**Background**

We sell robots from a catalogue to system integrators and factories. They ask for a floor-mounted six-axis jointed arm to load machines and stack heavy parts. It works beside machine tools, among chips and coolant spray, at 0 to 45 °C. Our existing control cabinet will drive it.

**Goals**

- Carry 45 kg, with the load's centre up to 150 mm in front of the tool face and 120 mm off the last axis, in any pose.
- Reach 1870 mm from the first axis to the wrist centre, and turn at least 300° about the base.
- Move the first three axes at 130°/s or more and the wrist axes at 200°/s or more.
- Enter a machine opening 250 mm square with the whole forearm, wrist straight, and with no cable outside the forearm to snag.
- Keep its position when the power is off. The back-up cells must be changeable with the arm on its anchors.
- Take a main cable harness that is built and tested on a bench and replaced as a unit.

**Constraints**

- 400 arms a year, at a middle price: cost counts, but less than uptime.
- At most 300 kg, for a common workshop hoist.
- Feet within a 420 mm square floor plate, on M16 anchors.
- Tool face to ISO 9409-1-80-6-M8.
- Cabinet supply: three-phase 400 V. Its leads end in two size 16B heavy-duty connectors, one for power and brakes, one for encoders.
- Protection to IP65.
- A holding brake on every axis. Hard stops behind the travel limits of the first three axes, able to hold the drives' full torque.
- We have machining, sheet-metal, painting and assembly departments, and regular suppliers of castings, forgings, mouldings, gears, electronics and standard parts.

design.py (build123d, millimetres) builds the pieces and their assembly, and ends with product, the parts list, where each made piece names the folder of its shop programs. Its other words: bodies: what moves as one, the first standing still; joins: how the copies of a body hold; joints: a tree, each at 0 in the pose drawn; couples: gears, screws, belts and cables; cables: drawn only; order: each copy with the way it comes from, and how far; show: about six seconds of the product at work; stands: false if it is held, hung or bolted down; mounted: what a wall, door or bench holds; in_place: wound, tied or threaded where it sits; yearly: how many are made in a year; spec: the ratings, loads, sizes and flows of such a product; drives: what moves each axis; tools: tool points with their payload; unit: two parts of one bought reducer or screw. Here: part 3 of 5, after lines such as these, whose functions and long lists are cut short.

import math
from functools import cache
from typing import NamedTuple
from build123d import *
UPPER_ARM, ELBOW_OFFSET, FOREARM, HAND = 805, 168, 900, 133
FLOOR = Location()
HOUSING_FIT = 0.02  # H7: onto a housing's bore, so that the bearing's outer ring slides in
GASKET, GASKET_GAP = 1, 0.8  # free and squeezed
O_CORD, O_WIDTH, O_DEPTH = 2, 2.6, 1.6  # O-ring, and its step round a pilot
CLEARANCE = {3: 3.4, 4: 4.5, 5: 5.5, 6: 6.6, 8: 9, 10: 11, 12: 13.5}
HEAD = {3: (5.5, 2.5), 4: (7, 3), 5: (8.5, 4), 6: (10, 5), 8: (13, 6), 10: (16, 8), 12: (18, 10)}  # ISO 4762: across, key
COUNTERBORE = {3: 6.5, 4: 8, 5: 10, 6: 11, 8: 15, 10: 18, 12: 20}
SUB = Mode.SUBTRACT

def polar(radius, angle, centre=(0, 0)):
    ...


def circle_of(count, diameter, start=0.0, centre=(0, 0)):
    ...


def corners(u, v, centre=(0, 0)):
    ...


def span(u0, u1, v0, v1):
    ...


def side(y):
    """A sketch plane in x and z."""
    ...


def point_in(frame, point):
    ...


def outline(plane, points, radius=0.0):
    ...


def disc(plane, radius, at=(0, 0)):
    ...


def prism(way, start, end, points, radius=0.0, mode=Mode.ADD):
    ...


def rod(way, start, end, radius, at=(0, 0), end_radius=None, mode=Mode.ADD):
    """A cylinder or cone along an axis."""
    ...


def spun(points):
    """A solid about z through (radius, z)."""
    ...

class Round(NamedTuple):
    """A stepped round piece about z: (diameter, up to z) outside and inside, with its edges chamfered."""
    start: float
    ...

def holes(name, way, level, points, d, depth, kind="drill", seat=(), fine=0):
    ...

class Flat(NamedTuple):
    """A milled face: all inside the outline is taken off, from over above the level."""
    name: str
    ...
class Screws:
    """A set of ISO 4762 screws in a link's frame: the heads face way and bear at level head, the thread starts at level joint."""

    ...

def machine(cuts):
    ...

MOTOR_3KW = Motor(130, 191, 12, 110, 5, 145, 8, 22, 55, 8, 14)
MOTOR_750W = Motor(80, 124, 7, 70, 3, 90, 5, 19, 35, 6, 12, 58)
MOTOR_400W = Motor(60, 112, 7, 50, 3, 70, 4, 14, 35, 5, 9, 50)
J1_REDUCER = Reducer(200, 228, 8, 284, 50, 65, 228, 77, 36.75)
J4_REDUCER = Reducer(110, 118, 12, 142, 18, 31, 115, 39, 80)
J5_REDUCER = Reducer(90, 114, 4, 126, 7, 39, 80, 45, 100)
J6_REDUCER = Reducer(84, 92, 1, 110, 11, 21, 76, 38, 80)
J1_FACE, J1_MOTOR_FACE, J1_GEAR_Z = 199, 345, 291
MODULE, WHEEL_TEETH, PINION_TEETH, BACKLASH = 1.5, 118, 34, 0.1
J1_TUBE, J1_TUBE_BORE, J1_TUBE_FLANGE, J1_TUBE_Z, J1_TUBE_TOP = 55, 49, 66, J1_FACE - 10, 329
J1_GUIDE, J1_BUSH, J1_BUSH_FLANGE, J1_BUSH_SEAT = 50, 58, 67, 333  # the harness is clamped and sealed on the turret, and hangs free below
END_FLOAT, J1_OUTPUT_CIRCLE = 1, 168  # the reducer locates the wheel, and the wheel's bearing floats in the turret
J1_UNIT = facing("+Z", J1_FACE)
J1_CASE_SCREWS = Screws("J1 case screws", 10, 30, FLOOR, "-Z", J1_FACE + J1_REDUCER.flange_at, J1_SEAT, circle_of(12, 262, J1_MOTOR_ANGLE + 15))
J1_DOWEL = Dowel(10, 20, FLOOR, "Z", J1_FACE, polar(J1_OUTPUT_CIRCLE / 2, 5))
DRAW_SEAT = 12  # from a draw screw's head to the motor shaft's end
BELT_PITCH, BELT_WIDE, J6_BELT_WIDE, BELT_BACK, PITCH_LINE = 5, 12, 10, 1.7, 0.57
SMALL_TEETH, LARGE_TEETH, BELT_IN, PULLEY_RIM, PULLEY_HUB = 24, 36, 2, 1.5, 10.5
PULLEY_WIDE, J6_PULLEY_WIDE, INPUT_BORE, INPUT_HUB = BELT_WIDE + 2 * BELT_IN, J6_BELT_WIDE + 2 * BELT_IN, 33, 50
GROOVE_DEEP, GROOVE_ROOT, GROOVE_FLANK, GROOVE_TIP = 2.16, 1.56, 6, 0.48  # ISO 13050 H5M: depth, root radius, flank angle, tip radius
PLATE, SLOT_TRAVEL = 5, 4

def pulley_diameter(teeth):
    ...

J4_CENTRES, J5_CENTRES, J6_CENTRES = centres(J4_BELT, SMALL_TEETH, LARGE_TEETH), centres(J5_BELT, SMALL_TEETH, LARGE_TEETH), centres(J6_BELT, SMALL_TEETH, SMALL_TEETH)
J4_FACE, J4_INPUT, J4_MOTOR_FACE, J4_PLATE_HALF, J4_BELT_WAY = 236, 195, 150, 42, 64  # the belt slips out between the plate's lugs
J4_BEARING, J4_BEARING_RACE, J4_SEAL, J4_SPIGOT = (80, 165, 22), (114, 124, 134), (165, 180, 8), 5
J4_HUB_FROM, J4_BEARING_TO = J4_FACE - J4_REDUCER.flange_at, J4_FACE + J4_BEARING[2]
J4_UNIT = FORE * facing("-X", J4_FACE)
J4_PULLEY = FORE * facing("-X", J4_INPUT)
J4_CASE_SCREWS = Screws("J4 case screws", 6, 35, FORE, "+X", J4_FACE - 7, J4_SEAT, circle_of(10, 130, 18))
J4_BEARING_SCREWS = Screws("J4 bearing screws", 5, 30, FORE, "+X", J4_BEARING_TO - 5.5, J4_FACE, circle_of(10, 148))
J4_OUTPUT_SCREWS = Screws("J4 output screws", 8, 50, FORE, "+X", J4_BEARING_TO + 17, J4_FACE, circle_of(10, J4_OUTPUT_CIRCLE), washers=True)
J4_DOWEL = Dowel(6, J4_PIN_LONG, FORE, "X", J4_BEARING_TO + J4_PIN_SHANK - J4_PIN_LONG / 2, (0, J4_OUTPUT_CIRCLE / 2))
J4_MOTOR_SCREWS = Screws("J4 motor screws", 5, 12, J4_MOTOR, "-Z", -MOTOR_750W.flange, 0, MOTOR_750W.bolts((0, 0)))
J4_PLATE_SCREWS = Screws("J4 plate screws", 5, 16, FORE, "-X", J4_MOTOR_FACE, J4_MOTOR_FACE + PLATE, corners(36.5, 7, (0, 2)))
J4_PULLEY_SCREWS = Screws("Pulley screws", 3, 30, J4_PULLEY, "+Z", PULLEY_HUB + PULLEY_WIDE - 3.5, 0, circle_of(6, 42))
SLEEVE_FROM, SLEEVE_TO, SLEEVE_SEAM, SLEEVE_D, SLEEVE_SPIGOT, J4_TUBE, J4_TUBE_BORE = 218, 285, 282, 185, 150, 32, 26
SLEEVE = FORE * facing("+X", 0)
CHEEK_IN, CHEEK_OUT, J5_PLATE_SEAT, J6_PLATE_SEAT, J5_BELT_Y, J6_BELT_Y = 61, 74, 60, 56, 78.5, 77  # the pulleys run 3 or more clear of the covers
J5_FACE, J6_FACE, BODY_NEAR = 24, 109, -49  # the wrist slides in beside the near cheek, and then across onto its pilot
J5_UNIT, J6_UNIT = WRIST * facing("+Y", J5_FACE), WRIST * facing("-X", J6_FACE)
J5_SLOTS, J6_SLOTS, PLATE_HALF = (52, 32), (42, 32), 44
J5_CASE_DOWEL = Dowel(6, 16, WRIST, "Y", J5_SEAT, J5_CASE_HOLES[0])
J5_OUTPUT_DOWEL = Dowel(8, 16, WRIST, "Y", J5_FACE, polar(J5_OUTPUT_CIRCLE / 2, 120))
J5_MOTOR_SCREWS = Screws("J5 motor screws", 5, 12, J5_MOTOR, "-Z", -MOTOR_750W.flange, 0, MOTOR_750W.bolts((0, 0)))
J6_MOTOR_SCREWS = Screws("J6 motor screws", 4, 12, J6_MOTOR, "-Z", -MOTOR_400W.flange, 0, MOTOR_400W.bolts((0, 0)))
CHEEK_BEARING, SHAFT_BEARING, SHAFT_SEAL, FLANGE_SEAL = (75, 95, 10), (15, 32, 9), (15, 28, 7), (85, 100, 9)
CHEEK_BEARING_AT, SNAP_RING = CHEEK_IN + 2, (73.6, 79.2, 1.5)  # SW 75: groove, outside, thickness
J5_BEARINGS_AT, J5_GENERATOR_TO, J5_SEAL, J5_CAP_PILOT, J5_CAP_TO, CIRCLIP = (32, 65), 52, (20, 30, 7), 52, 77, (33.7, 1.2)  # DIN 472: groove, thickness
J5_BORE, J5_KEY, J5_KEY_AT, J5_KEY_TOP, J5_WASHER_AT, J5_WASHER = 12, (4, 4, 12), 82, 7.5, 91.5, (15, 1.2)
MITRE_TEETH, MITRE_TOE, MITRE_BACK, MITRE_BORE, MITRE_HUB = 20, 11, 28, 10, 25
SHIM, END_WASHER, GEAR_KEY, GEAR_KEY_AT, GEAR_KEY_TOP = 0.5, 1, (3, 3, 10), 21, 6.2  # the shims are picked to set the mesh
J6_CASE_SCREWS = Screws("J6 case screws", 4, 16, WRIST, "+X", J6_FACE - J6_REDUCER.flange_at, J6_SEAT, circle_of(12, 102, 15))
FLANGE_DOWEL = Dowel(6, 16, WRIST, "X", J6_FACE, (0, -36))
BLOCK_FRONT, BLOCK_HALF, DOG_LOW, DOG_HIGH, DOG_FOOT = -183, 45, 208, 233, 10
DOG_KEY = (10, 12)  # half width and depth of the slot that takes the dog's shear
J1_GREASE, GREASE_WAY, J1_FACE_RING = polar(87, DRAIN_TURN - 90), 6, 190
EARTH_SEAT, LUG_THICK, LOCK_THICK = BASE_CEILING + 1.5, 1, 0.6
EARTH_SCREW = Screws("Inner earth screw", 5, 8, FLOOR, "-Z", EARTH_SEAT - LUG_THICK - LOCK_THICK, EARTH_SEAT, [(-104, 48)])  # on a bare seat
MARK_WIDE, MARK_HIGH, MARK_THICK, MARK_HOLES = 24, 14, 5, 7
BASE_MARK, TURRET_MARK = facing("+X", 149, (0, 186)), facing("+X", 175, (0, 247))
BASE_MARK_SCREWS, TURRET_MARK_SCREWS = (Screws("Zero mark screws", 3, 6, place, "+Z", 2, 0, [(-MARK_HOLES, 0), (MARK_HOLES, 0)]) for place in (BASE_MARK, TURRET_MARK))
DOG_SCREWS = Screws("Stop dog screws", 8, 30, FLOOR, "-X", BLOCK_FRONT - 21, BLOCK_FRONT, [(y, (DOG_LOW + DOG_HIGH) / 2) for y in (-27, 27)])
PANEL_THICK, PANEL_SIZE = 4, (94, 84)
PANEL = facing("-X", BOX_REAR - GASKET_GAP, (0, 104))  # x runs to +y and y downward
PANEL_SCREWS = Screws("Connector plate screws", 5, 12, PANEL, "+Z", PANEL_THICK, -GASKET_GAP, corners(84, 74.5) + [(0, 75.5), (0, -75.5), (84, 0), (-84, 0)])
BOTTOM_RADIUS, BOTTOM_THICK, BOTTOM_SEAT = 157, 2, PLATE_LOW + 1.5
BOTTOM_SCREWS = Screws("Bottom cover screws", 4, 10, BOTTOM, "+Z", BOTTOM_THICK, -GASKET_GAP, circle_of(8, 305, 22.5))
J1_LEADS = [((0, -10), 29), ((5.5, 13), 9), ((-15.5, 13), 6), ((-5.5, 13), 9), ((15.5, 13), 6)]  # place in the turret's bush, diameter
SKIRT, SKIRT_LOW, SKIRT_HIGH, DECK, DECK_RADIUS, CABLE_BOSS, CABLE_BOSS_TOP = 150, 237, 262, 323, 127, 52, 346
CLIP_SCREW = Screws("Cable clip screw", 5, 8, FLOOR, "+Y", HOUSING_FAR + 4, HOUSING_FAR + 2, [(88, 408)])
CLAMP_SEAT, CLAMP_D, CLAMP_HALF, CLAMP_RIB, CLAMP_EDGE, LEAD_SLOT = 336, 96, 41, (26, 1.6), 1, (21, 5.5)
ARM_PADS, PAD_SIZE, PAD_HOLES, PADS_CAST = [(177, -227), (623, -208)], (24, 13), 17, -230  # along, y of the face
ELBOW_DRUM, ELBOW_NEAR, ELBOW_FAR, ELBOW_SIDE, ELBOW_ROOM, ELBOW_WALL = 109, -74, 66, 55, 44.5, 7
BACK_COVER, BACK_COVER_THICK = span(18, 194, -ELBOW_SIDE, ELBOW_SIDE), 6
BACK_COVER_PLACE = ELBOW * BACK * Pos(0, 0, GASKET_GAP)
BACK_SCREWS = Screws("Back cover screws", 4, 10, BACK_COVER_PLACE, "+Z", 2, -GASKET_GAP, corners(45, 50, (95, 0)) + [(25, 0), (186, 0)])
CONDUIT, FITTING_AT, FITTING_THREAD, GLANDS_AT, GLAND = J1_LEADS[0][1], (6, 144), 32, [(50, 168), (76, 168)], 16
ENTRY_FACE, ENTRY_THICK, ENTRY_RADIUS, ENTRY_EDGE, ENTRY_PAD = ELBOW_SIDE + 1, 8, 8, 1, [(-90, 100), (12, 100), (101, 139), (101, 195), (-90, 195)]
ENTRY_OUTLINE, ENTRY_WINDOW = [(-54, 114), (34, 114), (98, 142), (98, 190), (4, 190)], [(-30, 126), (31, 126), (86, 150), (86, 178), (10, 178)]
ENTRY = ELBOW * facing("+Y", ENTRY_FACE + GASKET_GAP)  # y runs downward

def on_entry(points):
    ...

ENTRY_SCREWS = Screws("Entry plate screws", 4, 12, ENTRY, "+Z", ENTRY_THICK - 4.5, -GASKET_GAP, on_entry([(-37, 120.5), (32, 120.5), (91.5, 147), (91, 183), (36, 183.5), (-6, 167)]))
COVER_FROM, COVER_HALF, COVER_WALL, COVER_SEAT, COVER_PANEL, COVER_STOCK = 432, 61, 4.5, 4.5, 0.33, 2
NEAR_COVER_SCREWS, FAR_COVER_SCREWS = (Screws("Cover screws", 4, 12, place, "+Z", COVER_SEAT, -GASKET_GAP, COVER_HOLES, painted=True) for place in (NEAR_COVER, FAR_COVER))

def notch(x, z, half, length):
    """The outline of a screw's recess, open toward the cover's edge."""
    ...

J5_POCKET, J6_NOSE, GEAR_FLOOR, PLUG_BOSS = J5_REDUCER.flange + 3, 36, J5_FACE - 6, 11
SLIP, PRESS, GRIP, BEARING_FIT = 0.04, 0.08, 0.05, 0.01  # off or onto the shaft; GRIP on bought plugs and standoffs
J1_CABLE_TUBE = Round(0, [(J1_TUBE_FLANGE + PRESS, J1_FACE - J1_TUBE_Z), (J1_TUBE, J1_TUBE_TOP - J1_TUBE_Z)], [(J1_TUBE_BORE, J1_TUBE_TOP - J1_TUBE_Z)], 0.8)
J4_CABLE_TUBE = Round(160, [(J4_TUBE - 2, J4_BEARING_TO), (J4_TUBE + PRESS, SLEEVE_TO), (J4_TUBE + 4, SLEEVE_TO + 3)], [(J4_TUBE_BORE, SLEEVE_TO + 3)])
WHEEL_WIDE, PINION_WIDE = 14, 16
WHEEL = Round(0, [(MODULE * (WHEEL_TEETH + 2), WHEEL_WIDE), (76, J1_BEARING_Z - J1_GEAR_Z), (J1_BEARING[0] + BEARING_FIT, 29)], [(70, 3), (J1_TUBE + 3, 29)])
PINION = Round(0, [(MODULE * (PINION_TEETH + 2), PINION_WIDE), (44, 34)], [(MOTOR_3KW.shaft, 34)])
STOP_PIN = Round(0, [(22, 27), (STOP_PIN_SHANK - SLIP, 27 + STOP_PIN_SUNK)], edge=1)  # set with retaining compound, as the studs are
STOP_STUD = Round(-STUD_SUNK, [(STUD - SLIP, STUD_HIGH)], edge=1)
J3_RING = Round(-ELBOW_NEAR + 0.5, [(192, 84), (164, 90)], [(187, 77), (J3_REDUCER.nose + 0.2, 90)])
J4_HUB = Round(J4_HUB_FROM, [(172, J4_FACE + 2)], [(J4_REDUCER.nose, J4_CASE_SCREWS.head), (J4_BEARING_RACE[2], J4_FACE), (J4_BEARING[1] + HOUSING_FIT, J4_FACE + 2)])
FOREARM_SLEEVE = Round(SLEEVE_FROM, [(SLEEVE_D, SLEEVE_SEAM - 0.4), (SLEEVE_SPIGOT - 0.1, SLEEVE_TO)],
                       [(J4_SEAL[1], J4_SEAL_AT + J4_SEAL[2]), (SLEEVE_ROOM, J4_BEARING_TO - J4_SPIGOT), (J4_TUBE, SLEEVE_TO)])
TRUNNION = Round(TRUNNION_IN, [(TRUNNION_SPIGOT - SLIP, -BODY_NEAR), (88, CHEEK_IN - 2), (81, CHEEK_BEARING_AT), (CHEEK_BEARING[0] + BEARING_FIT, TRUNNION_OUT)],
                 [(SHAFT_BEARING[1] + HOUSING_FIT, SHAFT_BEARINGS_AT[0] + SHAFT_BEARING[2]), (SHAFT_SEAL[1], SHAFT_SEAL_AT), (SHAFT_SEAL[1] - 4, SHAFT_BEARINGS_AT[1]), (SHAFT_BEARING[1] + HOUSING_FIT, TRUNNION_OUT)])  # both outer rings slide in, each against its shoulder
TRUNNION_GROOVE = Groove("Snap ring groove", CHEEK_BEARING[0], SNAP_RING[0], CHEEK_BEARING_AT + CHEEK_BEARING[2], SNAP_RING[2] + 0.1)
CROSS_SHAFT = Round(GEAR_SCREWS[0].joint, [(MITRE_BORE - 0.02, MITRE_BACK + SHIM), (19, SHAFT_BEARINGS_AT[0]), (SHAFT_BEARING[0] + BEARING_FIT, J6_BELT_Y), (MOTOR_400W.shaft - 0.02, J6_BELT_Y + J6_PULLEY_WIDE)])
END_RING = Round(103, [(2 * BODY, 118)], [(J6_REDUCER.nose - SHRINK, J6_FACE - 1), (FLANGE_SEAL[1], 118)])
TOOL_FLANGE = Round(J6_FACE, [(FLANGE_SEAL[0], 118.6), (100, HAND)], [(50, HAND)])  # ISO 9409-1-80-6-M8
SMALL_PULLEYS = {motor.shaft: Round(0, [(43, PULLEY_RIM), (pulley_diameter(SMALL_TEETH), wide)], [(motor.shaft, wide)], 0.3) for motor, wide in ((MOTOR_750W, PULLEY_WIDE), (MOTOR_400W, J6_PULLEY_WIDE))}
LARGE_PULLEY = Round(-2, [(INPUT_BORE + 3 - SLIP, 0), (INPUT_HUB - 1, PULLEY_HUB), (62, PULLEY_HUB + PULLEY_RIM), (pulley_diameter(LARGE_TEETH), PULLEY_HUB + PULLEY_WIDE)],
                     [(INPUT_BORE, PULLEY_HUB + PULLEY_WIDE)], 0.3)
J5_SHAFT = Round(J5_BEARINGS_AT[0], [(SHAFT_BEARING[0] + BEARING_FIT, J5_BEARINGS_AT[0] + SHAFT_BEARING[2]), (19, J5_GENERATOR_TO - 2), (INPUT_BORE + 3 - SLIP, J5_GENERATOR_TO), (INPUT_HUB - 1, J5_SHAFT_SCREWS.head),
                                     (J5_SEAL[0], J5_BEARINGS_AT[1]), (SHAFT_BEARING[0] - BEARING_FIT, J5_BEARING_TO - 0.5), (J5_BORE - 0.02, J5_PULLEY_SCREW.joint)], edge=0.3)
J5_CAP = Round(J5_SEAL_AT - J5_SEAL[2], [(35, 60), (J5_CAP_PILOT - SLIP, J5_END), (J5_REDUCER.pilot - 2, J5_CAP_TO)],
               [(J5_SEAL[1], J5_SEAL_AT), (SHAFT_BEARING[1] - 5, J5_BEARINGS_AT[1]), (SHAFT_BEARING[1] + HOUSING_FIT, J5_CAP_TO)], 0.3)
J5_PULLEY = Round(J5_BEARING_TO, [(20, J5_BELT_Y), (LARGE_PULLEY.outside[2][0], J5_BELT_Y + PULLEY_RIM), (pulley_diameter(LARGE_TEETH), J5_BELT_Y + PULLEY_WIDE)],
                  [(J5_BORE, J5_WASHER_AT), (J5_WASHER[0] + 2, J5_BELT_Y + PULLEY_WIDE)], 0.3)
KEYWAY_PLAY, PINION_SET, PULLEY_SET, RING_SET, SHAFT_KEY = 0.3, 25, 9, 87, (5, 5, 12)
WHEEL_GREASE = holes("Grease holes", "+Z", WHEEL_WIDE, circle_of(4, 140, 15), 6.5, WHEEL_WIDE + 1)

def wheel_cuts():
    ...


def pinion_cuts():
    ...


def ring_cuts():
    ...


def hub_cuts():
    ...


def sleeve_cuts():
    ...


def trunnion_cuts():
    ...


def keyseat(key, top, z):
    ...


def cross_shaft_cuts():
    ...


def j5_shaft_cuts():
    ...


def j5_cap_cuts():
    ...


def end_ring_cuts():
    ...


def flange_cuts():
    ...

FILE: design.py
def small_pulley_cuts(motor):
    rim = pulley_diameter(SMALL_TEETH) / 2
    return [holes("Set screw", "+X", rim, [(0, PULLEY_SET)], 4, rim - motor.key_top + 1, "tap through")]


def large_pulley_cuts():
    return [J4_PULLEY_SCREWS.clear(J4_PULLEY, 4)]


def tooth_gap(teeth, tip, backlash):
    """Half of the gap between two involute teeth, from the root outward, as (radius, angle from the gap's middle)."""
    pitch = MODULE * teeth / 2
    base = pitch * math.cos(math.radians(20))
    involute = lambda r: math.sqrt(max((r / base) ** 2 - 1, 0)) - math.acos(min(base / r, 1))
    half = lambda r: math.degrees((math.pi * MODULE / 4 + backlash / 2) / pitch + involute(r) - involute(pitch))
    root, foot = pitch - 1.25 * MODULE, pitch - MODULE
    return [(root, half(foot) - math.degrees(0.3 * MODULE / root)), *((r, half(r)) for r in (foot, pitch, pitch + tip))]


def cut_teeth(teeth, wide):
    """Spur teeth; one tooth stands on +x."""
    flank = tooth_gap(teeth, MODULE + 0.5, BACKLASH)
    with BuildSketch() as gap:
        with BuildLine():
            for a in (1, -1):
                ThreePointArc(*(polar(r, a * t) for r, t in flank[1:]))
                Line(*(polar(r, a * t) for r, t in flank[:2]))
            for r, t in (flank[0], flank[-1]):
                Line(polar(r, t), polar(r, -t))
        make_face()
    with BuildSketch() as gaps:
        with PolarLocations(0, teeth, 180 / teeth):
            add(gap.sketch)
    extrude(gaps.sketch, amount=wide, mode=SUB)


def cut_keyway(motor, start, end):
    prism("Z", start, end, span(0, motor.key_top + KEYWAY_PLAY, -motor.key / 2, motor.key / 2), mode=SUB)


def groove_centres(teeth):
    """The centres of a belt groove's root arc and of its upper tip arc, and the normal of the flank between them; the groove opens toward +x."""
    rim, along, normal = pulley_diameter(teeth) / 2, Vector(polar(1, GROOVE_FLANK)), Vector(polar(1, 90 + GROOVE_FLANK))
    root = Vector(rim - GROOVE_DEEP + GROOVE_ROOT, 0)
    foot = root + normal * (GROOVE_ROOT + GROOVE_TIP)
    return root, foot + along * (math.sqrt((rim - GROOVE_TIP) ** 2 - foot.dot(normal) ** 2) - foot.dot(along)), normal


def cut_grooves(teeth, start, end):
    root, tip, normal = groove_centres(teeth)
    outward = tip.normalized()
    low, high, crest, beyond = root + normal * GROOVE_ROOT, tip - normal * GROOVE_TIP, tip + outward * GROOVE_TIP, tip + outward * 2
    with BuildSketch() as groove:
        with BuildLine():
            for a in (1, -1):
                Line(*((p.X, a * p.Y) for p in (low, high)))
                RadiusArc(*((p.X, a * p.Y) for p in (high, crest)), -a * GROOVE_TIP)
                Line(*((p.X, a * p.Y) for p in (crest, beyond)))
            ThreePointArc(low, (root.X - GROOVE_ROOT, 0), (low.X, -low.Y))
            Line(beyond, (beyond.X, -beyond.Y))
        make_face()
    with BuildSketch(Plane.XY.offset(start)) as grooves:
        with PolarLocations(0, teeth):
            add(groove.sketch)
    extrude(grooves.sketch, amount=end - start, dir=(0, 0, 1), mode=SUB)


def turned(shape, cuts=()):
    with BuildPart() as piece:
        shape.turn()
        machine(cuts)
    return piece.part


def make_j1_cable_tube():
    return turned(J1_CABLE_TUBE)


def make_j4_cable_tube():
    return turned(J4_CABLE_TUBE)


def make_stop_pin():
    return turned(STOP_PIN)


def make_stop_stud():
    return turned(STOP_STUD)


def make_j3_ring():
    return turned(J3_RING, ring_cuts())


def make_end_ring():
    return turned(END_RING, end_ring_cuts())


def make_j4_hub():
    return turned(J4_HUB, hub_cuts())


def make_forearm_sleeve():
    return turned(FOREARM_SLEEVE, sleeve_cuts())


def make_trunnion():
    return turned(TRUNNION, [TRUNNION_GROOVE, *trunnion_cuts()])


def make_cross_shaft():
    return turned(CROSS_SHAFT, cross_shaft_cuts())


def make_j5_input_shaft():
    return turned(J5_SHAFT, j5_shaft_cuts())


def make_j5_input_cap():
    return turned(J5_CAP, j5_cap_cuts())


def make_tool_flange():
    return turned(TOOL_FLANGE, flange_cuts())


def make_j1_wheel():
    with BuildPart() as wheel:
        WHEEL.turn()
        machine([WHEEL_GREASE, *wheel_cuts()])
        cut_teeth(WHEEL_TEETH, WHEEL_WIDE)
    return wheel.part


def make_j1_pinion():
    with BuildPart() as pinion:
        PINION.turn()
        cut_keyway(MOTOR_3KW, 0, PINION.outside[-1][1])
        machine(pinion_cuts())
        cut_teeth(PINION_TEETH, PINION_WIDE)
    return pinion.part


def small_pulley(motor):
    blank = SMALL_PULLEYS[motor.shaft]
    with BuildPart() as pulley:
        blank.turn()
        cut_keyway(motor, 0, blank.outside[-1][1])
        machine(small_pulley_cuts(motor))
        cut_grooves(SMALL_TEETH, PULLEY_RIM, blank.outside[-1][1])
    return pulley.part


def make_motor_pulley():
    return small_pulley(MOTOR_750W)


def make_j6_pulley():
    return small_pulley(MOTOR_400W)


def make_reducer_pulley():
    with BuildPart() as pulley:
        LARGE_PULLEY.turn()
        machine(large_pulley_cuts())
        cut_grooves(LARGE_TEETH, PULLEY_HUB + PULLEY_RIM, PULLEY_HUB + PULLEY_WIDE)
    return pulley.part


def make_j5_pulley():
    with BuildPart() as pulley:
        J5_PULLEY.turn()
        prism("Z", J5_PULLEY.start, J5_WASHER_AT, span(0, J5_KEY_TOP + KEYWAY_PLAY, -J5_KEY[0] / 2, J5_KEY[0] / 2), mode=SUB)
        cut_grooves(LARGE_TEETH, J5_BELT_Y + PULLEY_RIM, J5_BELT_Y + PULLEY_WIDE)
    return pulley.part


# ---------------------------------------------------------------- stop dog, zero mark, back cover and entry plate
DOG_TIP, DOG_TONGUE, DOG_PAD = -146, 8, 7  # the pin lands on a urethane pad on each flank of the tongue
DOG_SIDE = [((BLOCK_FRONT - DOG_KEY[1] + 1, DOG_KEY[0] - 0.2), 5), ((BLOCK_FRONT, DOG_KEY[0] - 0.2), 0), ((BLOCK_FRONT, 40), 1), ((BLOCK_FRONT + DOG_FOOT, 40), 1),
            ((BLOCK_FRONT + DOG_FOOT, DOG_TONGUE), 2), ((DOG_TIP, DOG_TONGUE), 1)]  # corner, radius
BACK_COVER_RADII, BACK_COVER_EDGE, MARK_RADIUS, MARK_NOTCH = (8, 26, 26, 8), 2, 1.5, (1.5, 1)
COUPLER_STANDOFFS = corners(7, 24, (131, -6))  # on the back cover


def rounded(plane, points, radii):
    with BuildSketch(plane) as sketch:
        add(outline(Plane.XY, points))
        for point, radius in zip(points, radii):
            if radius:
                fillet(sketch.vertices().sort_by_distance((*point, 0))[0], radius)
    return sketch.sketch


def dog_sketch():
    return rounded(Plane.XY, *zip(*[((x, -y), radius) for (x, y), radius in DOG_SIDE], *DOG_SIDE[::-1]))


def dog_cuts():
    return [DOG_SCREWS.tapped(FLOOR, DOG_FOOT)]


def make_stop_dog():
    with BuildPart() as dog:
        extrude(dog_sketch().moved(Pos(0, 0, DOG_LOW)), amount=DOG_HIGH - DOG_LOW, dir=(0, 0, 1))
        machine(dog_cuts())
    return dog.part


def mark_cuts():
    return [BASE_MARK_SCREWS.clear(BASE_MARK, 4), Flat("Zero notch", "+Z", MARK_THICK - MARK_NOTCH[1], corners(MARK_NOTCH[0] / 2, MARK_HIGH), over=2)]


def make_zero_mark():
    with BuildPart() as mark:
        prism("Z", 0, MARK_THICK, corners(MARK_WIDE / 2, MARK_HIGH / 2), MARK_RADIUS)
        machine(mark_cuts())
    return mark.part


def back_cover_cuts():
    return [*(Flat("Screw recess", "+Z", BACK_SCREWS.head, notch(x, y, 4.5, 12), 4.4) for x, y in BACK_SCREWS.points if y), BACK_SCREWS.clear(BACK_COVER_PLACE, 5),
            holes("Standoffs", "+Z", BACK_COVER_THICK, COUPLER_STANDOFFS, STANDOFF[0], BACK_COVER_THICK + 0.5, "ream")]


def make_back_cover():
    with BuildPart() as cover:
        extrude(rounded(Plane.XY, BACK_COVER, BACK_COVER_RADII), amount=BACK_COVER_THICK, dir=(0, 0, 1))
        chamfer(cover.edges().group_by(Axis.Z)[-1], BACK_COVER_EDGE)
        machine(back_cover_cuts())
    return cover.part


def entry_sketch():
    return outline(Plane.XY, on_entry(ENTRY_OUTLINE), ENTRY_RADIUS)


def entry_plate_cuts():
    return [ENTRY_SCREWS.clear(ENTRY, 5), *(holes(name, "+Z", ENTRY_THICK, on_entry(points), d, ENTRY_THICK + 0.2, "tap through", fine=1.5)
                                            for name, points, d in (("Conduit fitting", [FITTING_AT], FITTING_THREAD), ("Cable glands", GLANDS_AT, GLAND)))]


def make_entry_plate():
    with BuildPart() as plate:
        extrude(entry_sketch(), amount=ENTRY_THICK, dir=(0, 0, 1))
        chamfer(plate.edges().group_by(Axis.Z)[-1], ENTRY_EDGE)
        machine(entry_plate_cuts())
    return plate.part


# ---------------------------------------------------------------- plates, gaskets and the board
CONNECTORS, CONNECTOR_HOLES, CONNECTOR_WINDOW = [(52, 0), (-12, 0)], (16, 51.5), (17.5, 43)  # size 16B bulkhead housings, upright
CONNECTOR_FLANGE, CONNECTOR_LEVERS, CONNECTOR_SEAT = (21.5, 56.5), (28.5, 68), PANEL_THICK + GASKET_GAP
CONNECTOR_SCREWS = Screws("Connector screws", 4, 10, PANEL, "+Z", CONNECTOR_SEAT + 5, PANEL_THICK, [p for at in CONNECTORS for p in corners(*CONNECTOR_HOLES, at)])
BOARD_SIZE, BOARD_THICK, BOARD_HOLES, BOARD_AT, STANDOFF = (64, 19), 1.6, corners(59, 14), (-53, 0), (4.2, 12)
BOARD = PANEL * Pos(*BOARD_AT, PANEL_THICK - STANDOFF[1]) * Rot(180, 0, 0) * Rot(0, 0, -90)
BOARD_SCREWS = Screws("Board screws", 3, 6, BOARD, "+Z", BOARD_THICK, 0, BOARD_HOLES)
CELL_AT, OUTLETS, OUTLET_ROW = 3.5, [12 * k - 30 for k in range(6)], 14.2
STANDOFFS = [(y + BOARD_AT[0], x + BOARD_AT[1]) for x, y in BOARD_HOLES]
# The leads of J5 and J6 part on a bracket under the elbow's back cover, so that forearm and J4 belt come off without drawing them.
BRACKET_THICK, BRACKET_BEND, BRACKET_FOOT, BRACKET_LEG, BRACKET_HALF = 2, 2, 31, 33, 35
BRACKET = BACK_COVER_PLACE * Pos(150, -6, BACK_COVER_THICK - STANDOFF[1]) * Rot(0, 180, 0)  # x runs down the slope and z inward
BRACKET_SCREWS = Screws("Bracket screws", 3, 6, BRACKET, "+Z", BRACKET_THICK, 0, [tuple(point_in(BRACKET.inverse() * BACK_COVER_PLACE, (*at, 0)))[:2] for at in COUPLER_STANDOFFS])
COUPLER_HALF, COUPLER_SLOT, COUPLER_PLAY, COUPLER_AT, COUPLER_LONG = 6.8, 8.5, 0.15, 20, 16
COUPLERS = [(24, 4.7), (8, 6.8), (-8, 4.7), (-24, 6.8)]  # place across the bracket, half width: power and encoder of J5, then of J6
# A tongue runs on from the bracket's leg along J4, and its clip takes the leads' twist and pull off the couplers
TONGUE_AT, TONGUE_ANGLE, TONGUE_LONG, TONGUE_SIDES, CLINCH_HOLE = 36, 39, 92, (-BRACKET_HALF, -8), 6.4
TONGUE = BRACKET * Pos(0, 0, TONGUE_AT) * Rot(0, -90 - TONGUE_ANGLE, 0)  # x runs along it, and z = 0 is its top
J4_CLIP_SCREW = Screws("J4 clip screw", 5, 8, TONGUE, "+Z", 2, 0, [(TONGUE_LONG - 9, -15.5)])


def motor_plate_sketch(points, motor, slots, along):
    with BuildSketch() as plate:
        add(outline(Plane.XY, points, 3))
        Circle(motor.pilot / 2 + 0.15, mode=SUB)
        with Locations(*slots):
            SlotCenterToCenter(SLOT_TRAVEL, CLEARANCE[5], rotation=along, mode=SUB)
    return plate.sketch


def j4_plate_sketch():
    top, notch_low = J4_CENTRES + 18, MOTOR_750W.frame / 2 + 1
    points = [(-40, -J4_PLATE_HALF), (top, -J4_PLATE_HALF), (top, -18), (notch_low, -18), (notch_low, 18), (top, 18), (top, J4_PLATE_HALF), (-40, J4_PLATE_HALF)]
    return motor_plate_sketch(points, MOTOR_750W, [(z + J4_CENTRES, y) for y, z in J4_PLATE_SCREWS.points], 0)


def j5_plate_sketch():
    return motor_plate_sketch(corners(PLATE_HALF, J5_SLOTS[0] + 11), MOTOR_750W, corners(*J5_SLOTS[::-1]), 90)


def j6_plate_sketch():
    return motor_plate_sketch(corners(PLATE_HALF, J6_SLOTS[0] + 11), MOTOR_400W, corners(*J6_SLOTS[::-1]), 90)


def motor_plate_cuts(screws):
    return [screws.tapped(screws.frame, PLATE)]


def flat_piece(sketch, thickness, cuts=()):
    with BuildPart() as piece:
        extrude(sketch, amount=thickness, dir=(0, 0, 1))
        machine(cuts)
    return piece.part


def make_j4_motor_plate():
    return flat_piece(j4_plate_sketch(), PLATE, motor_plate_cuts(J4_MOTOR_SCREWS))


def make_j5_motor_plate():
    return flat_piece(j5_plate_sketch(), PLATE, motor_plate_cuts(J5_MOTOR_SCREWS))


def make_j6_motor_plate():
    return flat_piece(j6_plate_sketch(), PLATE, motor_plate_cuts(J6_MOTOR_SCREWS))


def pierced(outer, windows, screws):
    with BuildSketch() as sketch:
        add(outer)
        for window in windows:
            add(window, mode=SUB)
        with Locations(*screws.points):
            Circle(CLEARANCE[screws.size] / 2, mode=SUB)
    return sketch.sketch


def connector_plate_sketch():
    return pierced(outline(Plane.XY, corners(*PANEL_SIZE), 6), [outline(Plane.XY, corners(*CONNECTOR_WINDOW, at), 2) for at in CONNECTORS], PANEL_SCREWS)


def connector_plate_cuts():
    return [CONNECTOR_SCREWS.tapped(PANEL, PANEL_THICK), holes("Standoffs", "+Z", PANEL_THICK, STANDOFFS, STANDOFF[0], PANEL_THICK + 1, "ream")]


def make_connector_plate():
    return flat_piece(connector_plate_sketch(), PANEL_THICK, connector_plate_cuts())


def make_coupler_bracket():
    outer = BRACKET_BEND + BRACKET_THICK
    with BuildPart() as bracket:
        section = [(0, 0), (BRACKET_FOOT, 0), (BRACKET_FOOT, BRACKET_THICK), (BRACKET_THICK, BRACKET_THICK), (BRACKET_THICK, BRACKET_LEG), (0, BRACKET_LEG)]
        extrude(rounded(side(0), section, (outer, 0, 0, BRACKET_BEND, 0, 0)), amount=BRACKET_HALF, both=True)
        tip = [polar(TONGUE_LONG, 90 + TONGUE_ANGLE, polar(across, TONGUE_ANGLE, (0, TONGUE_AT))) for across in (BRACKET_THICK, 0)]
        knee = (BRACKET_THICK, TONGUE_AT + BRACKET_THICK * math.tan(math.radians(TONGUE_ANGLE / 2)))
        tongue = rounded(side(TONGUE_SIDES[0]), [(0, BRACKET_LEG), (BRACKET_THICK, BRACKET_LEG), knee, *tip, (0, TONGUE_AT)], (0, 0, outer, 0, 0, BRACKET_BEND))
        extrude(tongue, amount=TONGUE_SIDES[1] - TONGUE_SIDES[0], dir=(0, 1, 0))
        machine([BRACKET_SCREWS.clear(BRACKET), holes("Clinch nut", "+Z", 0, J4_CLIP_SCREW.points, CLINCH_HOLE, BRACKET_THICK + 0.2).within(BRACKET, TONGUE)])
        for y, half in COUPLERS:
            prism("X", -1, outer, corners(half + COUPLER_PLAY, COUPLER_SLOT, (y, COUPLER_AT)), mode=SUB)
    return bracket.part


def connector_gasket_sketch():
    return pierced(outline(Plane.XY, corners(PANEL_SIZE[0] - 1, PANEL_SIZE[1] - 1), 6), [outline(Plane.XY, corners(76, 68), 6)], PANEL_SCREWS)


def back_gasket_sketch():
    return pierced(rounded(Plane.XY, BACK_COVER, BACK_COVER_RADII), [outline(Plane.XY, span(32, 178, -ELBOW_ROOM, ELBOW_ROOM), 16)], BACK_SCREWS)


def entry_gasket_sketch():
    return pierced(entry_sketch(), [outline(Plane.XY, on_entry(ENTRY_WINDOW), ENTRY_RADIUS)], ENTRY_SCREWS)


def side_gasket_sketch():
    rear = COVER_FROM - FOREARM
    outer, inner = (rounded(Plane.XY, span(rear + COVER_HALF - half, half, -half, half), (3, half - 0.5, half - 0.5, 3)) for half in (COVER_HALF - 0.7, 48.5))
    return pierced(outer, [inner], NEAR_COVER_SCREWS)


def bottom_cover_sketch():
    return pierced(disc(Plane.XY, BOTTOM_RADIUS), [], BOTTOM_SCREWS)


def bottom_gasket_sketch():
    return pierced(disc(Plane.XY, BOTTOM_RADIUS), [disc(Plane.XY, BOTTOM_RADIUS - 12)], BOTTOM_SCREWS)


def make_bottom_cover():
    return flat_piece(bottom_cover_sketch(), BOTTOM_THICK)


def make_bottom_gasket():
    return flat_piece(bottom_gasket_sketch(), GASKET)


def make_connector_gasket():
    return flat_piece(connector_gasket_sketch(), GASKET)


def make_back_gasket():
    return flat_piece(back_gasket_sketch(), GASKET)


def make_entry_gasket():
    return flat_piece(entry_gasket_sketch(), GASKET)


def make_side_gasket():
    return flat_piece(side_gasket_sketch(), GASKET)

def make_battery_board():
    pegs = [(way * (CELL_AT + x), way * y) for way in (-1, 1) for x, y in ((2.75, 6), (49.23, -6))]  # Keystone 2460
    return flat_piece(outline(Plane.XY, corners(*BOARD_SIZE)), BOARD_THICK, [holes("Board screws", "+Z", BOARD_THICK, BOARD_HOLES, 3.2, BOARD_THICK + 1),
                                                                                holes("Pegs of the cell holders", "+Z", BOARD_THICK, pegs, 2.64, BOARD_THICK + 1)])


# ---------------------------------------------------------------- bought pieces, to catalogue sizes
RUN = 0.1  # between the parts of a unit
DIAMOND_LAND, DIAMOND_FLANK, DIAMOND_FIT = 0.2, 30, 0.02  # a diamond pin's land as a share of its diameter, the angle of its flanks, and r6 onto its shank for a reamed H7 hole
# Power and encoder plugs differ, and neither enters the other's socket
COUPLINGS, TONGUES = (18, 12), ((6, 2), (3.5, 2.5))  # M18x1 and M12x1 on the round ones; half sizes on the flat ones


def bought(shape, *groups):
    """A round bought piece with its plain or tapped holes."""
    with BuildPart() as piece:
        shape._replace(edge=min(shape.edge, 0.3)).turn()
        machine(group._replace(kind="drill") for group in groups)
    return piece.part


def socket_of(d, start, end):
    with BuildSketch(Plane.XY.offset(start)) as hexagon:
        RegularPolygon(d / 2, 6, major_radius=False)
    extrude(hexagon.sketch, amount=end - start, mode=SUB)


def cap_screw(size, length):
    head, key = HEAD[size]
    tip, edge = min(0.12 * size, 0.6), 0.1 * size
    with BuildPart() as screw:
        add(spun([(0, -length), (size / 2 - tip, -length), (size / 2, tip - length), (size / 2, 0), (head / 2, 0), (head / 2, size - edge), (head / 2 - edge, size), (0, size)]))
        socket_of(key, 0.45 * size, size)
    return screw.part


def set_screw(size, length):
    with BuildPart() as screw:
        add(spun([(0, -length), (0.39 * size, -length), (size / 2, 0.11 * size - length), (size / 2, 0), (0, 0)]))
        socket_of(size / 2, -0.39 * size, 0)
    return screw.part


def dowel_pin(dowel):
    return turned(Round(0, [(dowel.d, dowel.length)], edge=dowel.d / 10))


def diamond_pin(dowel, shank=0.0):
    """A round shank to press in, and a head that bears on two lands only. It is relieved toward the pilot, and takes up 0.1 either way in the distance between both."""
    d, shank = dowel.d, shank or dowel.length / 2
    tip = DIAMOND_LAND * d / 2 + d / 2 * math.tan(math.radians(DIAMOND_FLANK))
    with BuildPart() as pin:
        Round(0, [(d + DIAMOND_FIT, shank), (d - SLIP, dowel.length)], edge=d / 10).turn()
        with BuildSketch(Plane.XY.offset(shank)):
            Circle(d)
            add(outline(Plane.XY, [(tip, 0), (0, reach := tip / math.tan(math.radians(DIAMOND_FLANK))), (-tip, 0), (0, -reach)]), mode=SUB)
        extrude(amount=dowel.length - shank, mode=SUB)
    return pin.part


def screw_plug(size, head, high, length):
    with BuildPart() as plug:
        Round(-length, [(size, 0), (head, high)], edge=0.8).turn()
        socket_of(size / 2, high - size / 2, high)
    return plug.part


def o_ring(bore):
    with BuildPart() as ring:
        Torus((bore + O_CORD) / 2, O_CORD / 2)
    return ring.part


def lip_seal(shaft, outside, wide):
    r, big = shaft / 2, outside / 2
    return spun([(r + 1, 0), (big, 0), (big, wide), (big - 1.5, wide), (big - 1.5, 2), (r + 2.5, 2), (r + 2, wide - 1), (r + 0.6, wide - 1), (r - 0.2, wide - 2.5), (r + 1, wide - 5)])


def bearing_rings(bore, outside, wide):
    race, balls = (bore + share * (outside - bore) for share in (0.32, 0.7))
    row = [(race, 0.3 * wide), (balls, 0.7 * wide), (race, wide)]
    groove = [(d + RUN, z + play) for (d, z), play in zip(row, (-RUN / 2, RUN / 2, 0))]
    return bought(Round(0, row, [(bore, wide)])), bought(Round(0, [(outside, wide)], groove))


def motor_section(motor):
    half, notch_at = motor.frame / 2, motor.circle / 2 / math.sqrt(2) - HEAD[motor.screw][0] / 2 - 1.2
    quarter = [(half, notch_at), (notch_at, notch_at), (notch_at, half)]
    return [point for a, b in corners(1, 1) for point in [(a * x, b * y) for x, y in quarter][::a * b]]


def sockets_of(motor):
    """Where the power and the encoder plug sit; z is the way that they are pulled off."""
    power, signal = motor.brake_at + (24 if not motor.cap else 20), (motor.encoder_at - motor.length) / 2
    if motor.cap:
        return [Plane((x + 3.5, 4, z), x_dir=(0, 0, 1), z_dir=(0, -1, 0)).location for x, z in ((motor.frame / 2, power), (motor.cap / 2 + 1, signal))]
    return [Plane((motor.frame / 2 + 12, y, z), x_dir=(0, 0, 1), z_dir=(1, 0, 0)).location for y, z in ((-22, power), (22, signal))]


def add_socket(motor, which):
    place, d = sockets_of(motor)[which], COUPLINGS[which]
    with BuildPart() as socket:
        if motor.cap:
            prism("Z", -16, 0, span(-9, 9, -6, 3.5) if (place * Pos(0, 1, 0)).position.X > place.position.X else span(-9, 9, -3.5, 6), 1)
            prism("Z", -8, 0, corners(*TONGUES[which]), 1, mode=SUB)
        else:
            Round(-13, [(d + 10, -9), (d + 4, 0)], [(0, -9), (d, 0)]).turn()
    add(socket.part.moved(place))


def motor_parts(motor):
    """Stator housing, rotor, brake and encoder."""
    drum, bore = 0.26 * motor.frame, (motor.shaft + RUN) / 2
    with BuildPart() as stator:
        with BuildSketch() as flange:
            Rectangle(motor.frame, motor.frame)
            chamfer(flange.vertices(), 0.06 * motor.frame)
            with Locations(*motor.bolts((0, 0))):
                Circle(CLEARANCE[motor.screw] / 2, mode=SUB)
        extrude(amount=-motor.flange)
        prism("Z", -motor.flange, motor.brake_at, motor_section(motor), 1.5)
        Round(0, [(motor.pilot - SLIP, motor.pilot_high)]).turn()
        rod("Z", -14, motor.brake_at + 6, drum + 0.5, mode=SUB)
        rod("Z", 10, motor.brake_at, bore, mode=SUB)
        add_socket(motor, 0)
    with BuildPart() as rotor:
        shaft = motor.shaft - 0.01
        Round(motor.encoder_at - 8, [(shaft, motor.brake_at + 6 + RUN), (2 * drum, -14 - RUN), (shaft, motor.shaft_long)]).turn()
        prism("X", 0, motor.key_top, corners(motor.key / 2 - 0.01, motor.shaft_long / 2 - 7, (0, motor.shaft_long / 2 + 4)), motor.key / 2 - 0.1)
        if not motor.cap:
            draw_thread(motor)._replace(kind="drill").cut()
    with BuildPart() as brake:
        prism("Z", motor.brake_at, motor.encoder_at, motor_section(motor), 1.5)
        rod("Z", motor.brake_at, motor.encoder_at, bore, mode=SUB)
    with BuildPart() as encoder:
        if motor.cap:
            rod("Z", motor.encoder_at, -motor.length, motor.cap / 2)
        else:
            prism("Z", motor.encoder_at, -motor.length, motor_section(motor), 1.5)
        rod("Z", motor.encoder_at, motor.encoder_at - 9, bore, mode=SUB)
        add_socket(motor, 1)
    return stator.part, rotor.part, brake.part, encoder.part


def draw_thread(motor):
    return holes("Draw screw", "+Z", motor.shaft_long, [(0, 0)], 6, 16, "tap")


def coupling_thread(place, d):
    return holes("Coupling", "+Z", 0, [(0, 0)], d, 9, "tap", fine=1).within(FLOOR, place)


ELBOW_PLUG_OUT, FLAT_PLUG_OUT = (26, 0, 15), (0, 0, 14)  # where the lead leaves a plug


def elbow_plug(d):
    with BuildPart() as plug:
        Round(-8, [(d, 0), (d + 8, 8), (d + 4, 26)], edge=1).turn()
        rod("X", 0, ELBOW_PLUG_OUT[0], d / 2 - 1, (0, ELBOW_PLUG_OUT[2]))
    return plug.part


def flat_plug(wide, thick):
    with BuildPart() as plug:
        prism("Z", -8, 0, corners(wide + GRIP / 2, thick + GRIP / 2), 1)
        prism("Z", 0, FLAT_PLUG_OUT[2], corners(wide + 2, 3.4), 1.5)
    return plug.part


def cycloidal_parts(size, bore, case_holes, carrier_holes, gear_radius, gear_wide):
    """Case and output carrier, with the three spur gears of the crankshafts."""
    front, rear = size.flange_at - 5, size.length - 14
    carrier = [(size.output - SLIP, front), (size.pilot - 50, rear), (size.pilot - 24, size.length)]
    room = [(d + RUN, z + dz) for (d, z), dz in zip(carrier, (RUN, -RUN, 0))]
    with BuildPart() as output:
        add(bought(Round(0, carrier, bore), *carrier_holes))
        for at in circle_of(3, 2 * gear_radius, 90):
            rod("Z", size.length, size.length + gear_wide, gear_radius - bore[-1][0] / 2 - 0.3, at)
    return bought(Round(size.nose_at, [(size.nose, size.flange_at), (size.flange, size.seat_at), (size.pilot - SLIP, size.length - 0.5)], room[:-1] + [(room[-1][0], size.length - 0.5)]), *case_holes), output.part


def j1_reducer_parts():
    """Case, carrier, and the hollow input with its flange for the wheel."""
    size, floor, face = J1_REDUCER, 38, J1_GEAR_Z - J1_FACE
    carrier_holes = [*THREADS["J1 reducer carrier"], J1_DOWEL.hole(J1_UNIT, "-"), holes("Grease", "-Z", 0, [J1_GREASE], GREASE_WAY, size.flange_at - 5)]
    hollow = Round(floor, [(80, face - 8), (120, face), (WHEEL.inside[0][0] - SLIP, face + 2.8)], [(J1_TUBE + 3, face + 2.8)])
    return *cycloidal_parts(size, [(J1_TUBE + 5, floor - RUN), (80 + RUN, size.length)], [J1_CASE_SCREWS.clear(J1_UNIT)], carrier_holes, 66, 6), bought(hollow, *THREADS["J1 reducer input"])


def input_gear(motor):
    with BuildPart() as gear:
        Round(12, [(36, 95)], [(motor.shaft, motor.shaft_long), (CLEARANCE[6], motor.shaft_long + DRAW_SEAT), (COUNTERBORE[6], 95)]).turn()
        cut_keyway(motor, 12, motor.shaft_long)
    return gear.part


def wave_generator(start, collar, end, threads):
    return bought(Round(start, [(INPUT_HUB, collar - 6), (INPUT_HUB + 6, collar), (INPUT_HUB, end)], [(INPUT_BORE, end - 2.2), (INPUT_BORE + 3, end)]), *threads)


def j4_reducer_parts():
    """Case, output with its pilot for the bearing's inner ring, and the hollow wave generator."""
    size, waist, collar = J4_REDUCER, 18, 28
    case = Round(size.nose_at, [(size.nose - SLIP, size.flange_at), (size.flange, size.seat_at), (size.pilot - SLIP, size.length)], [(108 + RUN, waist - RUN), (112 + RUN, collar + RUN), (INPUT_HUB + RUN, size.length)])
    output = Round(-J4_SPIGOT, [(J4_BEARING[0] - HOUSING_FIT, 0), (size.output, size.nose_at - 0.5), (108, waist), (112, collar)], [(INPUT_HUB + RUN, collar - 6 - RUN), (INPUT_HUB + 6 + RUN, collar)])
    return bought(case, J4_CASE_SCREWS.clear(J4_UNIT)), bought(output, *THREADS["J4 reducer output"], J4_DOWEL.hole(J4_UNIT, "+")), wave_generator(2, collar, J4_FACE - J4_INPUT, THREADS["J4 wave generator"])


def j4_bearing_rings():
    (bore, outside, _), race = J4_BEARING, J4_BEARING_RACE[1]
    return (bought(Round(J4_FACE, [(race, J4_BEARING_TO)], [(bore, J4_BEARING_TO)]), J4_OUTPUT_SCREWS.clear(SLEEVE), *(J4_DOWEL.hole(SLEEVE, sign) for sign in "+-")),
            bought(Round(J4_FACE, [(outside, J4_BEARING_TO)], [(race + RUN, J4_BEARING_TO)]), J4_BEARING_SCREWS.clear(SLEEVE, 6)))


def j5_reducer_parts():
    """Case, output with its seat for the input shaft's bearing, and the wave generator."""
    size, waist, ring, end = J5_REDUCER, 10, 20, J5_GENERATOR_TO - J5_FACE
    bearing = J5_BEARINGS_AT[0] - J5_FACE
    steps = [(size.output - SLIP, waist), (100, ring), (70, end)]
    case = Round(size.nose_at, [(size.nose, size.flange_at), (size.flange, size.seat_at), (size.pilot - SLIP, size.length)],
                 [*((d + RUN, z + play) for (d, z), play in zip(steps, (-RUN, RUN, RUN))), (J5_CAP_PILOT, size.length)])
    output = Round(0, steps, [(0, bearing - END_FLOAT), (SHAFT_BEARING[1] + HOUSING_FIT, bearing + SHAFT_BEARING[2]), (INPUT_HUB + RUN, end - 7 - RUN), (INPUT_HUB + 6 + RUN, end)])
    return (bought(case, *THREADS["J5 reducer case"], J5_CASE_DOWEL.hole(J5_UNIT, "+")),
            bought(output, *THREADS["J5 reducer output"], J5_OUTPUT_DOWEL.hole(J5_UNIT, "-")), wave_generator(end - 10, end - 1, end, THREADS["J5 wave generator"]))


def j6_reducer_parts():
    size, collar = J6_REDUCER, 14
    case = Round(size.nose_at, [(size.nose, size.flange_at), (size.flange, size.seat_at), (size.pilot - SLIP, size.length), (J6_NOSE, J6_FACE - MITRE_BACK - 2)],
                 [(size.output + RUN, 11 + RUN), (60 + RUN, 14 - RUN), (66 + RUN, 22 + RUN), (40 + RUN, 34 + RUN), (collar + RUN, J6_FACE - MITRE_BACK - 2)])
    output = Round(-3, [(TOOL_FLANGE.inside[0][0] - SLIP, 0), (size.output, 11), (60, 14), (66, 22)], [(0, 12), (40 + RUN, 22)])
    shaft = Round(12 + RUN, [(40, 34), (collar, J6_FACE - MITRE_BACK - SHIM), (MITRE_BORE - 0.02, J6_FACE - CROSS_SHAFT.start)])
    with BuildPart() as generator:
        add(bought(shaft, *THREADS["J6 wave generator"]))
        keyseat(GEAR_KEY, GEAR_KEY_TOP, J6_FACE - GEAR_KEY_AT).cut()
    return bought(case, J6_CASE_SCREWS.clear(J6_UNIT)), bought(output, *THREADS["J6 reducer output"], FLANGE_DOWEL.hole(J6_UNIT, "+")), generator.part


def mitre_gear():
    """The apex of its cones is the origin."""
    cone, lean = MODULE * MITRE_TEETH / math.sqrt(2), math.sqrt(0.5)
    on_back = lambda high, share=1.0: ((cone + high) * lean * share, (cone - high) * lean * share)
    flank = tooth_gap(MITRE_TEETH * math.sqrt(2), MODULE + 0.4, 2 * BACKLASH)
    half = [polar(r, t) for r, t in flank]
    gap = [(high - cone, across) for high, across in half + [(x, -y) for x, y in half[::-1]]]
    with BuildPart() as cutter:
        loft([Face(Wire.make_polygon([(on_back(high, share)[0], across * share, on_back(high, share)[1]) for high, across in gap])) for share in (0.6, 1.04)], ruled=True)
    with BuildPart() as gear:
        add(spun([(MITRE_BORE / 2, MITRE_TOE), (on_back(-2.3, 0.67)[0], MITRE_TOE), on_back(MODULE, 0.67), on_back(MODULE), (MITRE_HUB / 2, 2 * cone * lean - MITRE_HUB / 2), (MITRE_HUB / 2, MITRE_BACK), (MITRE_BORE / 2, MITRE_BACK)]))
        with PolarLocations(0, MITRE_TEETH):
            add(cutter.part, mode=SUB)
        prism("Z", MITRE_TOE - 1, MITRE_BACK, span(0, GEAR_KEY_TOP + 0.2, -GEAR_KEY[0] / 2, GEAR_KEY[0] / 2), mode=SUB)
    return gear.part


def belt(distance, teeth, wide=BELT_WIDE):
    """The belt's back, from the small pulley at the origin to the other on +x; without its teeth."""
    small, large = (pulley_diameter(t) / 2 + 0.02 for t in (SMALL_TEETH, teeth))
    angle = math.degrees(math.acos((small - large) / distance))
    with BuildSketch() as band:
        for grow, mode in ((BELT_BACK, Mode.ADD), (0, SUB)):
            with BuildLine():
                near, far = ([polar(r + grow, a, (x, 0)) for a in (angle, middle, -angle)] for r, x, middle in ((small, 0, 180), (large, distance, 0)))
                ThreePointArc(*near)
                ThreePointArc(*far)
                Line(near[0], far[0])
                Line(near[2], far[2])
            make_face(mode=mode)
    return flat_piece(band.sketch, wide)


def parallel_key(wide, high, long):
    """Its top is at x = 0."""
    with BuildPart() as key:
        prism("X", -high, 0, corners(wide / 2, long / 2), wide / 2 - 0.01)
    return key.part


def circlip():
    with BuildPart() as clip:
        Round(0, [(CIRCLIP[0], CIRCLIP[1])], [(SHAFT_BEARING[1] - 4.5, CIRCLIP[1])], 0).turn()
        prism("Z", 0, CIRCLIP[1], span(0, CIRCLIP[0], -4, 4), mode=SUB)
    return clip.part


def snap_ring():
    """As it sits in its groove."""
    groove, outside, thick = SNAP_RING
    with BuildPart() as ring:
        Round(0, [(outside, thick)], [(groove, thick)], 0).turn()
        prism("Z", 0, thick, span(0, outside, -3, 3), mode=SUB)
    return ring.part


def connector():
    (wide, long), body = CONNECTOR_LEVERS, 21
    with BuildPart() as housing:
        prism("Z", 0, 5, corners(*CONNECTOR_FLANGE), 4)
        prism("Z", 5, 25, corners(body, 46.5), 5)
        for way in (-1, 1):  # a locking lever at each end
            with BuildPart():
                prism("Z", 14, 23, span(-wide, wide, way * 22, way * long), 3)
                prism("Z", 14, 23, span(3 - wide, wide - 3, 0, way * (long - 6)), mode=SUB)
            rod("X", 1 - wide, wide - 1, 3.5, (way * 27, 18.5))
        prism("Z", 13, 25, corners(16, 41), 3, mode=SUB)
        prism("Z", -14 - GASKET_GAP, 0, corners(16, 40), 2)
        holes("Screws", "+Z", 5, corners(*CONNECTOR_HOLES), CLEARANCE[4], 5).cut()
        holes("Contacts", "+Z", 13, [(x, 10 * k - 35) for k in range(8) for x in (-7, 7)], 4, 8).cut()
    return housing.part


def coupler(half):
    """A panel socket with its plug in it; the flange lies on z = 0, and two barbed wings catch under the sheet."""
    under, edge = -BRACKET_THICK - 0.1, COUPLER_SLOT - 0.1
    wing = [(COUPLER_HALF, -13), (edge, -11), (edge + 0.7, under), (edge, under), (edge, -0.3), (edge - 0.8, -0.3), (edge - 0.8, -10), (COUPLER_HALF, -10.5)]
    with BuildPart() as pair:
        prism("Z", -COUPLER_LONG, 4, corners(COUPLER_HALF, half))
        prism("Z", 0, 1.5, corners(COUPLER_SLOT + 1.5, half + 1))
        prism("Z", 4, COUPLER_LONG, corners(COUPLER_HALF - 0.8, half - 0.8), 0.5)
        prism("Z", 1.5, 11, span(COUPLER_HALF - 1, COUPLER_HALF + 1.5, -2, 2))  # the plug's latch
        for way in (-1, 1):
            prism("Y", -2.5, 2.5, [(way * x, z) for x, z in wing])
    return pair.part


def connector_seal():
    with BuildPart() as seal:
        prism("Z", 0, GASKET, corners(*CONNECTOR_FLANGE), 4)
        prism("Z", 0, GASKET, corners(*CONNECTOR_WINDOW), 2, mode=SUB)
        holes("Screws", "+Z", GASKET, corners(*CONNECTOR_HOLES), CLEARANCE[4], 2).cut()
    return seal.part


def cable_gland():
    with BuildPart() as gland:
        Round(-8, [(GLAND, 0), (15.2, 7), (21.2, 25)], [(9, 25)]).turn()
        with BuildSketch():
            RegularPolygon(9.5, 6, major_radius=False)
            Circle(4.5, mode=SUB)
        extrude(amount=3.5)
    return gland.part


FITTING_LONG, FITTING_STOP, FITTING_SHANK, FITTING_BORE, HOLDER_HIGH, SQUEEZE, BUSH_SQUEEZE = 34, 6, 11, 26, 19.5, 0.6, 2.6
HOLDER_THREADS = holes("Screws", "-Z", 0, [(-PAD_HOLES, 0), (PAD_HOLES, 0)], 6, 8.5, "tap")
CABLE_BUSH = Round(J1_TUBE_TOP + 1.5, [(J1_BUSH + BUSH_SQUEEZE, J1_BUSH_SEAT), (J1_BUSH_FLANGE, CLAMP_SEAT + SQUEEZE)])
J1_GUIDE_BUSH, J4_GUIDE_BUSH = (Round(-flange, [(bore + 4, 0), (bore + GRIP, 10)], [(way, 10)], 0.9) for bore, way, flange in ((J1_GUIDE, 43, 3), (J4_TUBE_BORE, 21, 2)))
DOG_PADS = [Pos(DOG_TIP - 13, way * (DOG_TONGUE + DOG_PAD / 2), DOG_LOW) for way in (-1, 1)]


def conduit_fitting():
    with BuildPart() as fitting:
        Round(-FITTING_SHANK, [(FITTING_THREAD, 0), (36, 8), (41, FITTING_LONG)], [(FITTING_BORE, FITTING_STOP), (CONDUIT + 0.6, FITTING_LONG)]).turn()
        with BuildSketch():
            RegularPolygon(18.5, 6, major_radius=False)
            Circle(CONDUIT / 2, mode=SUB)
        extrude(amount=FITTING_STOP)
    return fitting.part


def cable_bush():
    """Its holes are a little under their leads, and each is slit to the rim, so that it goes round a finished harness."""
    with BuildPart() as bush:
        add(bought(CABLE_BUSH, *(holes("Lead", "+Z", CABLE_BUSH.outside[-1][1], [at], d - SQUEEZE, 8) for at, d in J1_LEADS)))
        for (x, y), _ in J1_LEADS:
            prism("Z", J1_TUBE_TOP, CABLE_BOSS_TOP, span(x - RUN / 2, x + RUN / 2, y, math.copysign(J1_BUSH_FLANGE, y)), mode=SUB)
    return bush.part


def dog_pad():
    return flat_piece(outline(Plane.XY, corners(12, DOG_PAD / 2), 0.5), DOG_HIGH - DOG_LOW)


def conduit_holder():
    """A foot, and a lid that is hinged on one side and latched on the other."""
    outside = CONDUIT / 2 + 3
    with BuildPart() as holder:
        prism("Y", -8, 8, span(-PAD_HOLES - 6, PAD_HOLES + 6, 0, 11), 1)
        prism("Y", -8, 8, span(-outside, outside, 5, HOLDER_HIGH))
        rod("Y", -8, 8, outside, (0, HOLDER_HIGH))
        rod("Y", -8, 8, 3, (-outside - 1, HOLDER_HIGH))
        prism("Y", -5, 5, span(outside - 1, outside + 2.5, HOLDER_HIGH - 5, HOLDER_HIGH + 5), 0.5)
        prism("Y", -8, 8, corners(outside, 0.3, (0, HOLDER_HIGH)), mode=SUB)
        rod("Y", -8, 8, (CONDUIT - SQUEEZE / 2) / 2, (0, HOLDER_HIGH), mode=SUB)
        HOLDER_THREADS._replace(kind="drill").cut()
    return holder.part


CLIP_BORE, HARNESS_BORE, J4_CLIP_BORE, CLIP_WIDE = 20, 30, 13, 12  # DIN 3016
LUG_BARREL = (7.6, 0, 13)
STANDOFF_THREAD = holes("Screw", "+Z", STANDOFF[1], [(0, 0)], 3, 6, "tap")


def clip_centre(bore):
    """Beside the screw, and off the seat."""
    return bore / 2 + 10, bore / 2 + 3


def cable_clip(bore):
    with BuildPart() as clip:
        prism("Z", 0, CLIP_SCREW.grip, span(-CLIP_WIDE / 2, CLIP_WIDE / 2, -7, clip_centre(bore)[0]))
        for radius, mode in ((bore / 2 + 2.5, Mode.ADD), (bore / 2, SUB)):
            rod("X", -CLIP_WIDE / 2, CLIP_WIDE / 2, radius, clip_centre(bore), mode=mode)
        rod("Z", 0, CLIP_SCREW.grip, CLEARANCE[CLIP_SCREW.size] / 2, mode=SUB)
    return clip.part


def earth_lug():
    with BuildPart() as lug:
        rod("Z", 0, LUG_THICK, 5)
        prism("Y", -2, 2, [(0, 0), (6.2, 0), (6.2, 8), (5.2, 8), (5.2, LUG_THICK), (0, LUG_THICK)])
        rod("Z", 5, LUG_BARREL[2], 2.2, LUG_BARREL[:2])
        rod("Z", 0, LUG_THICK, CLEARANCE[EARTH_SCREW.size] / 2, mode=SUB)
    return lug.part
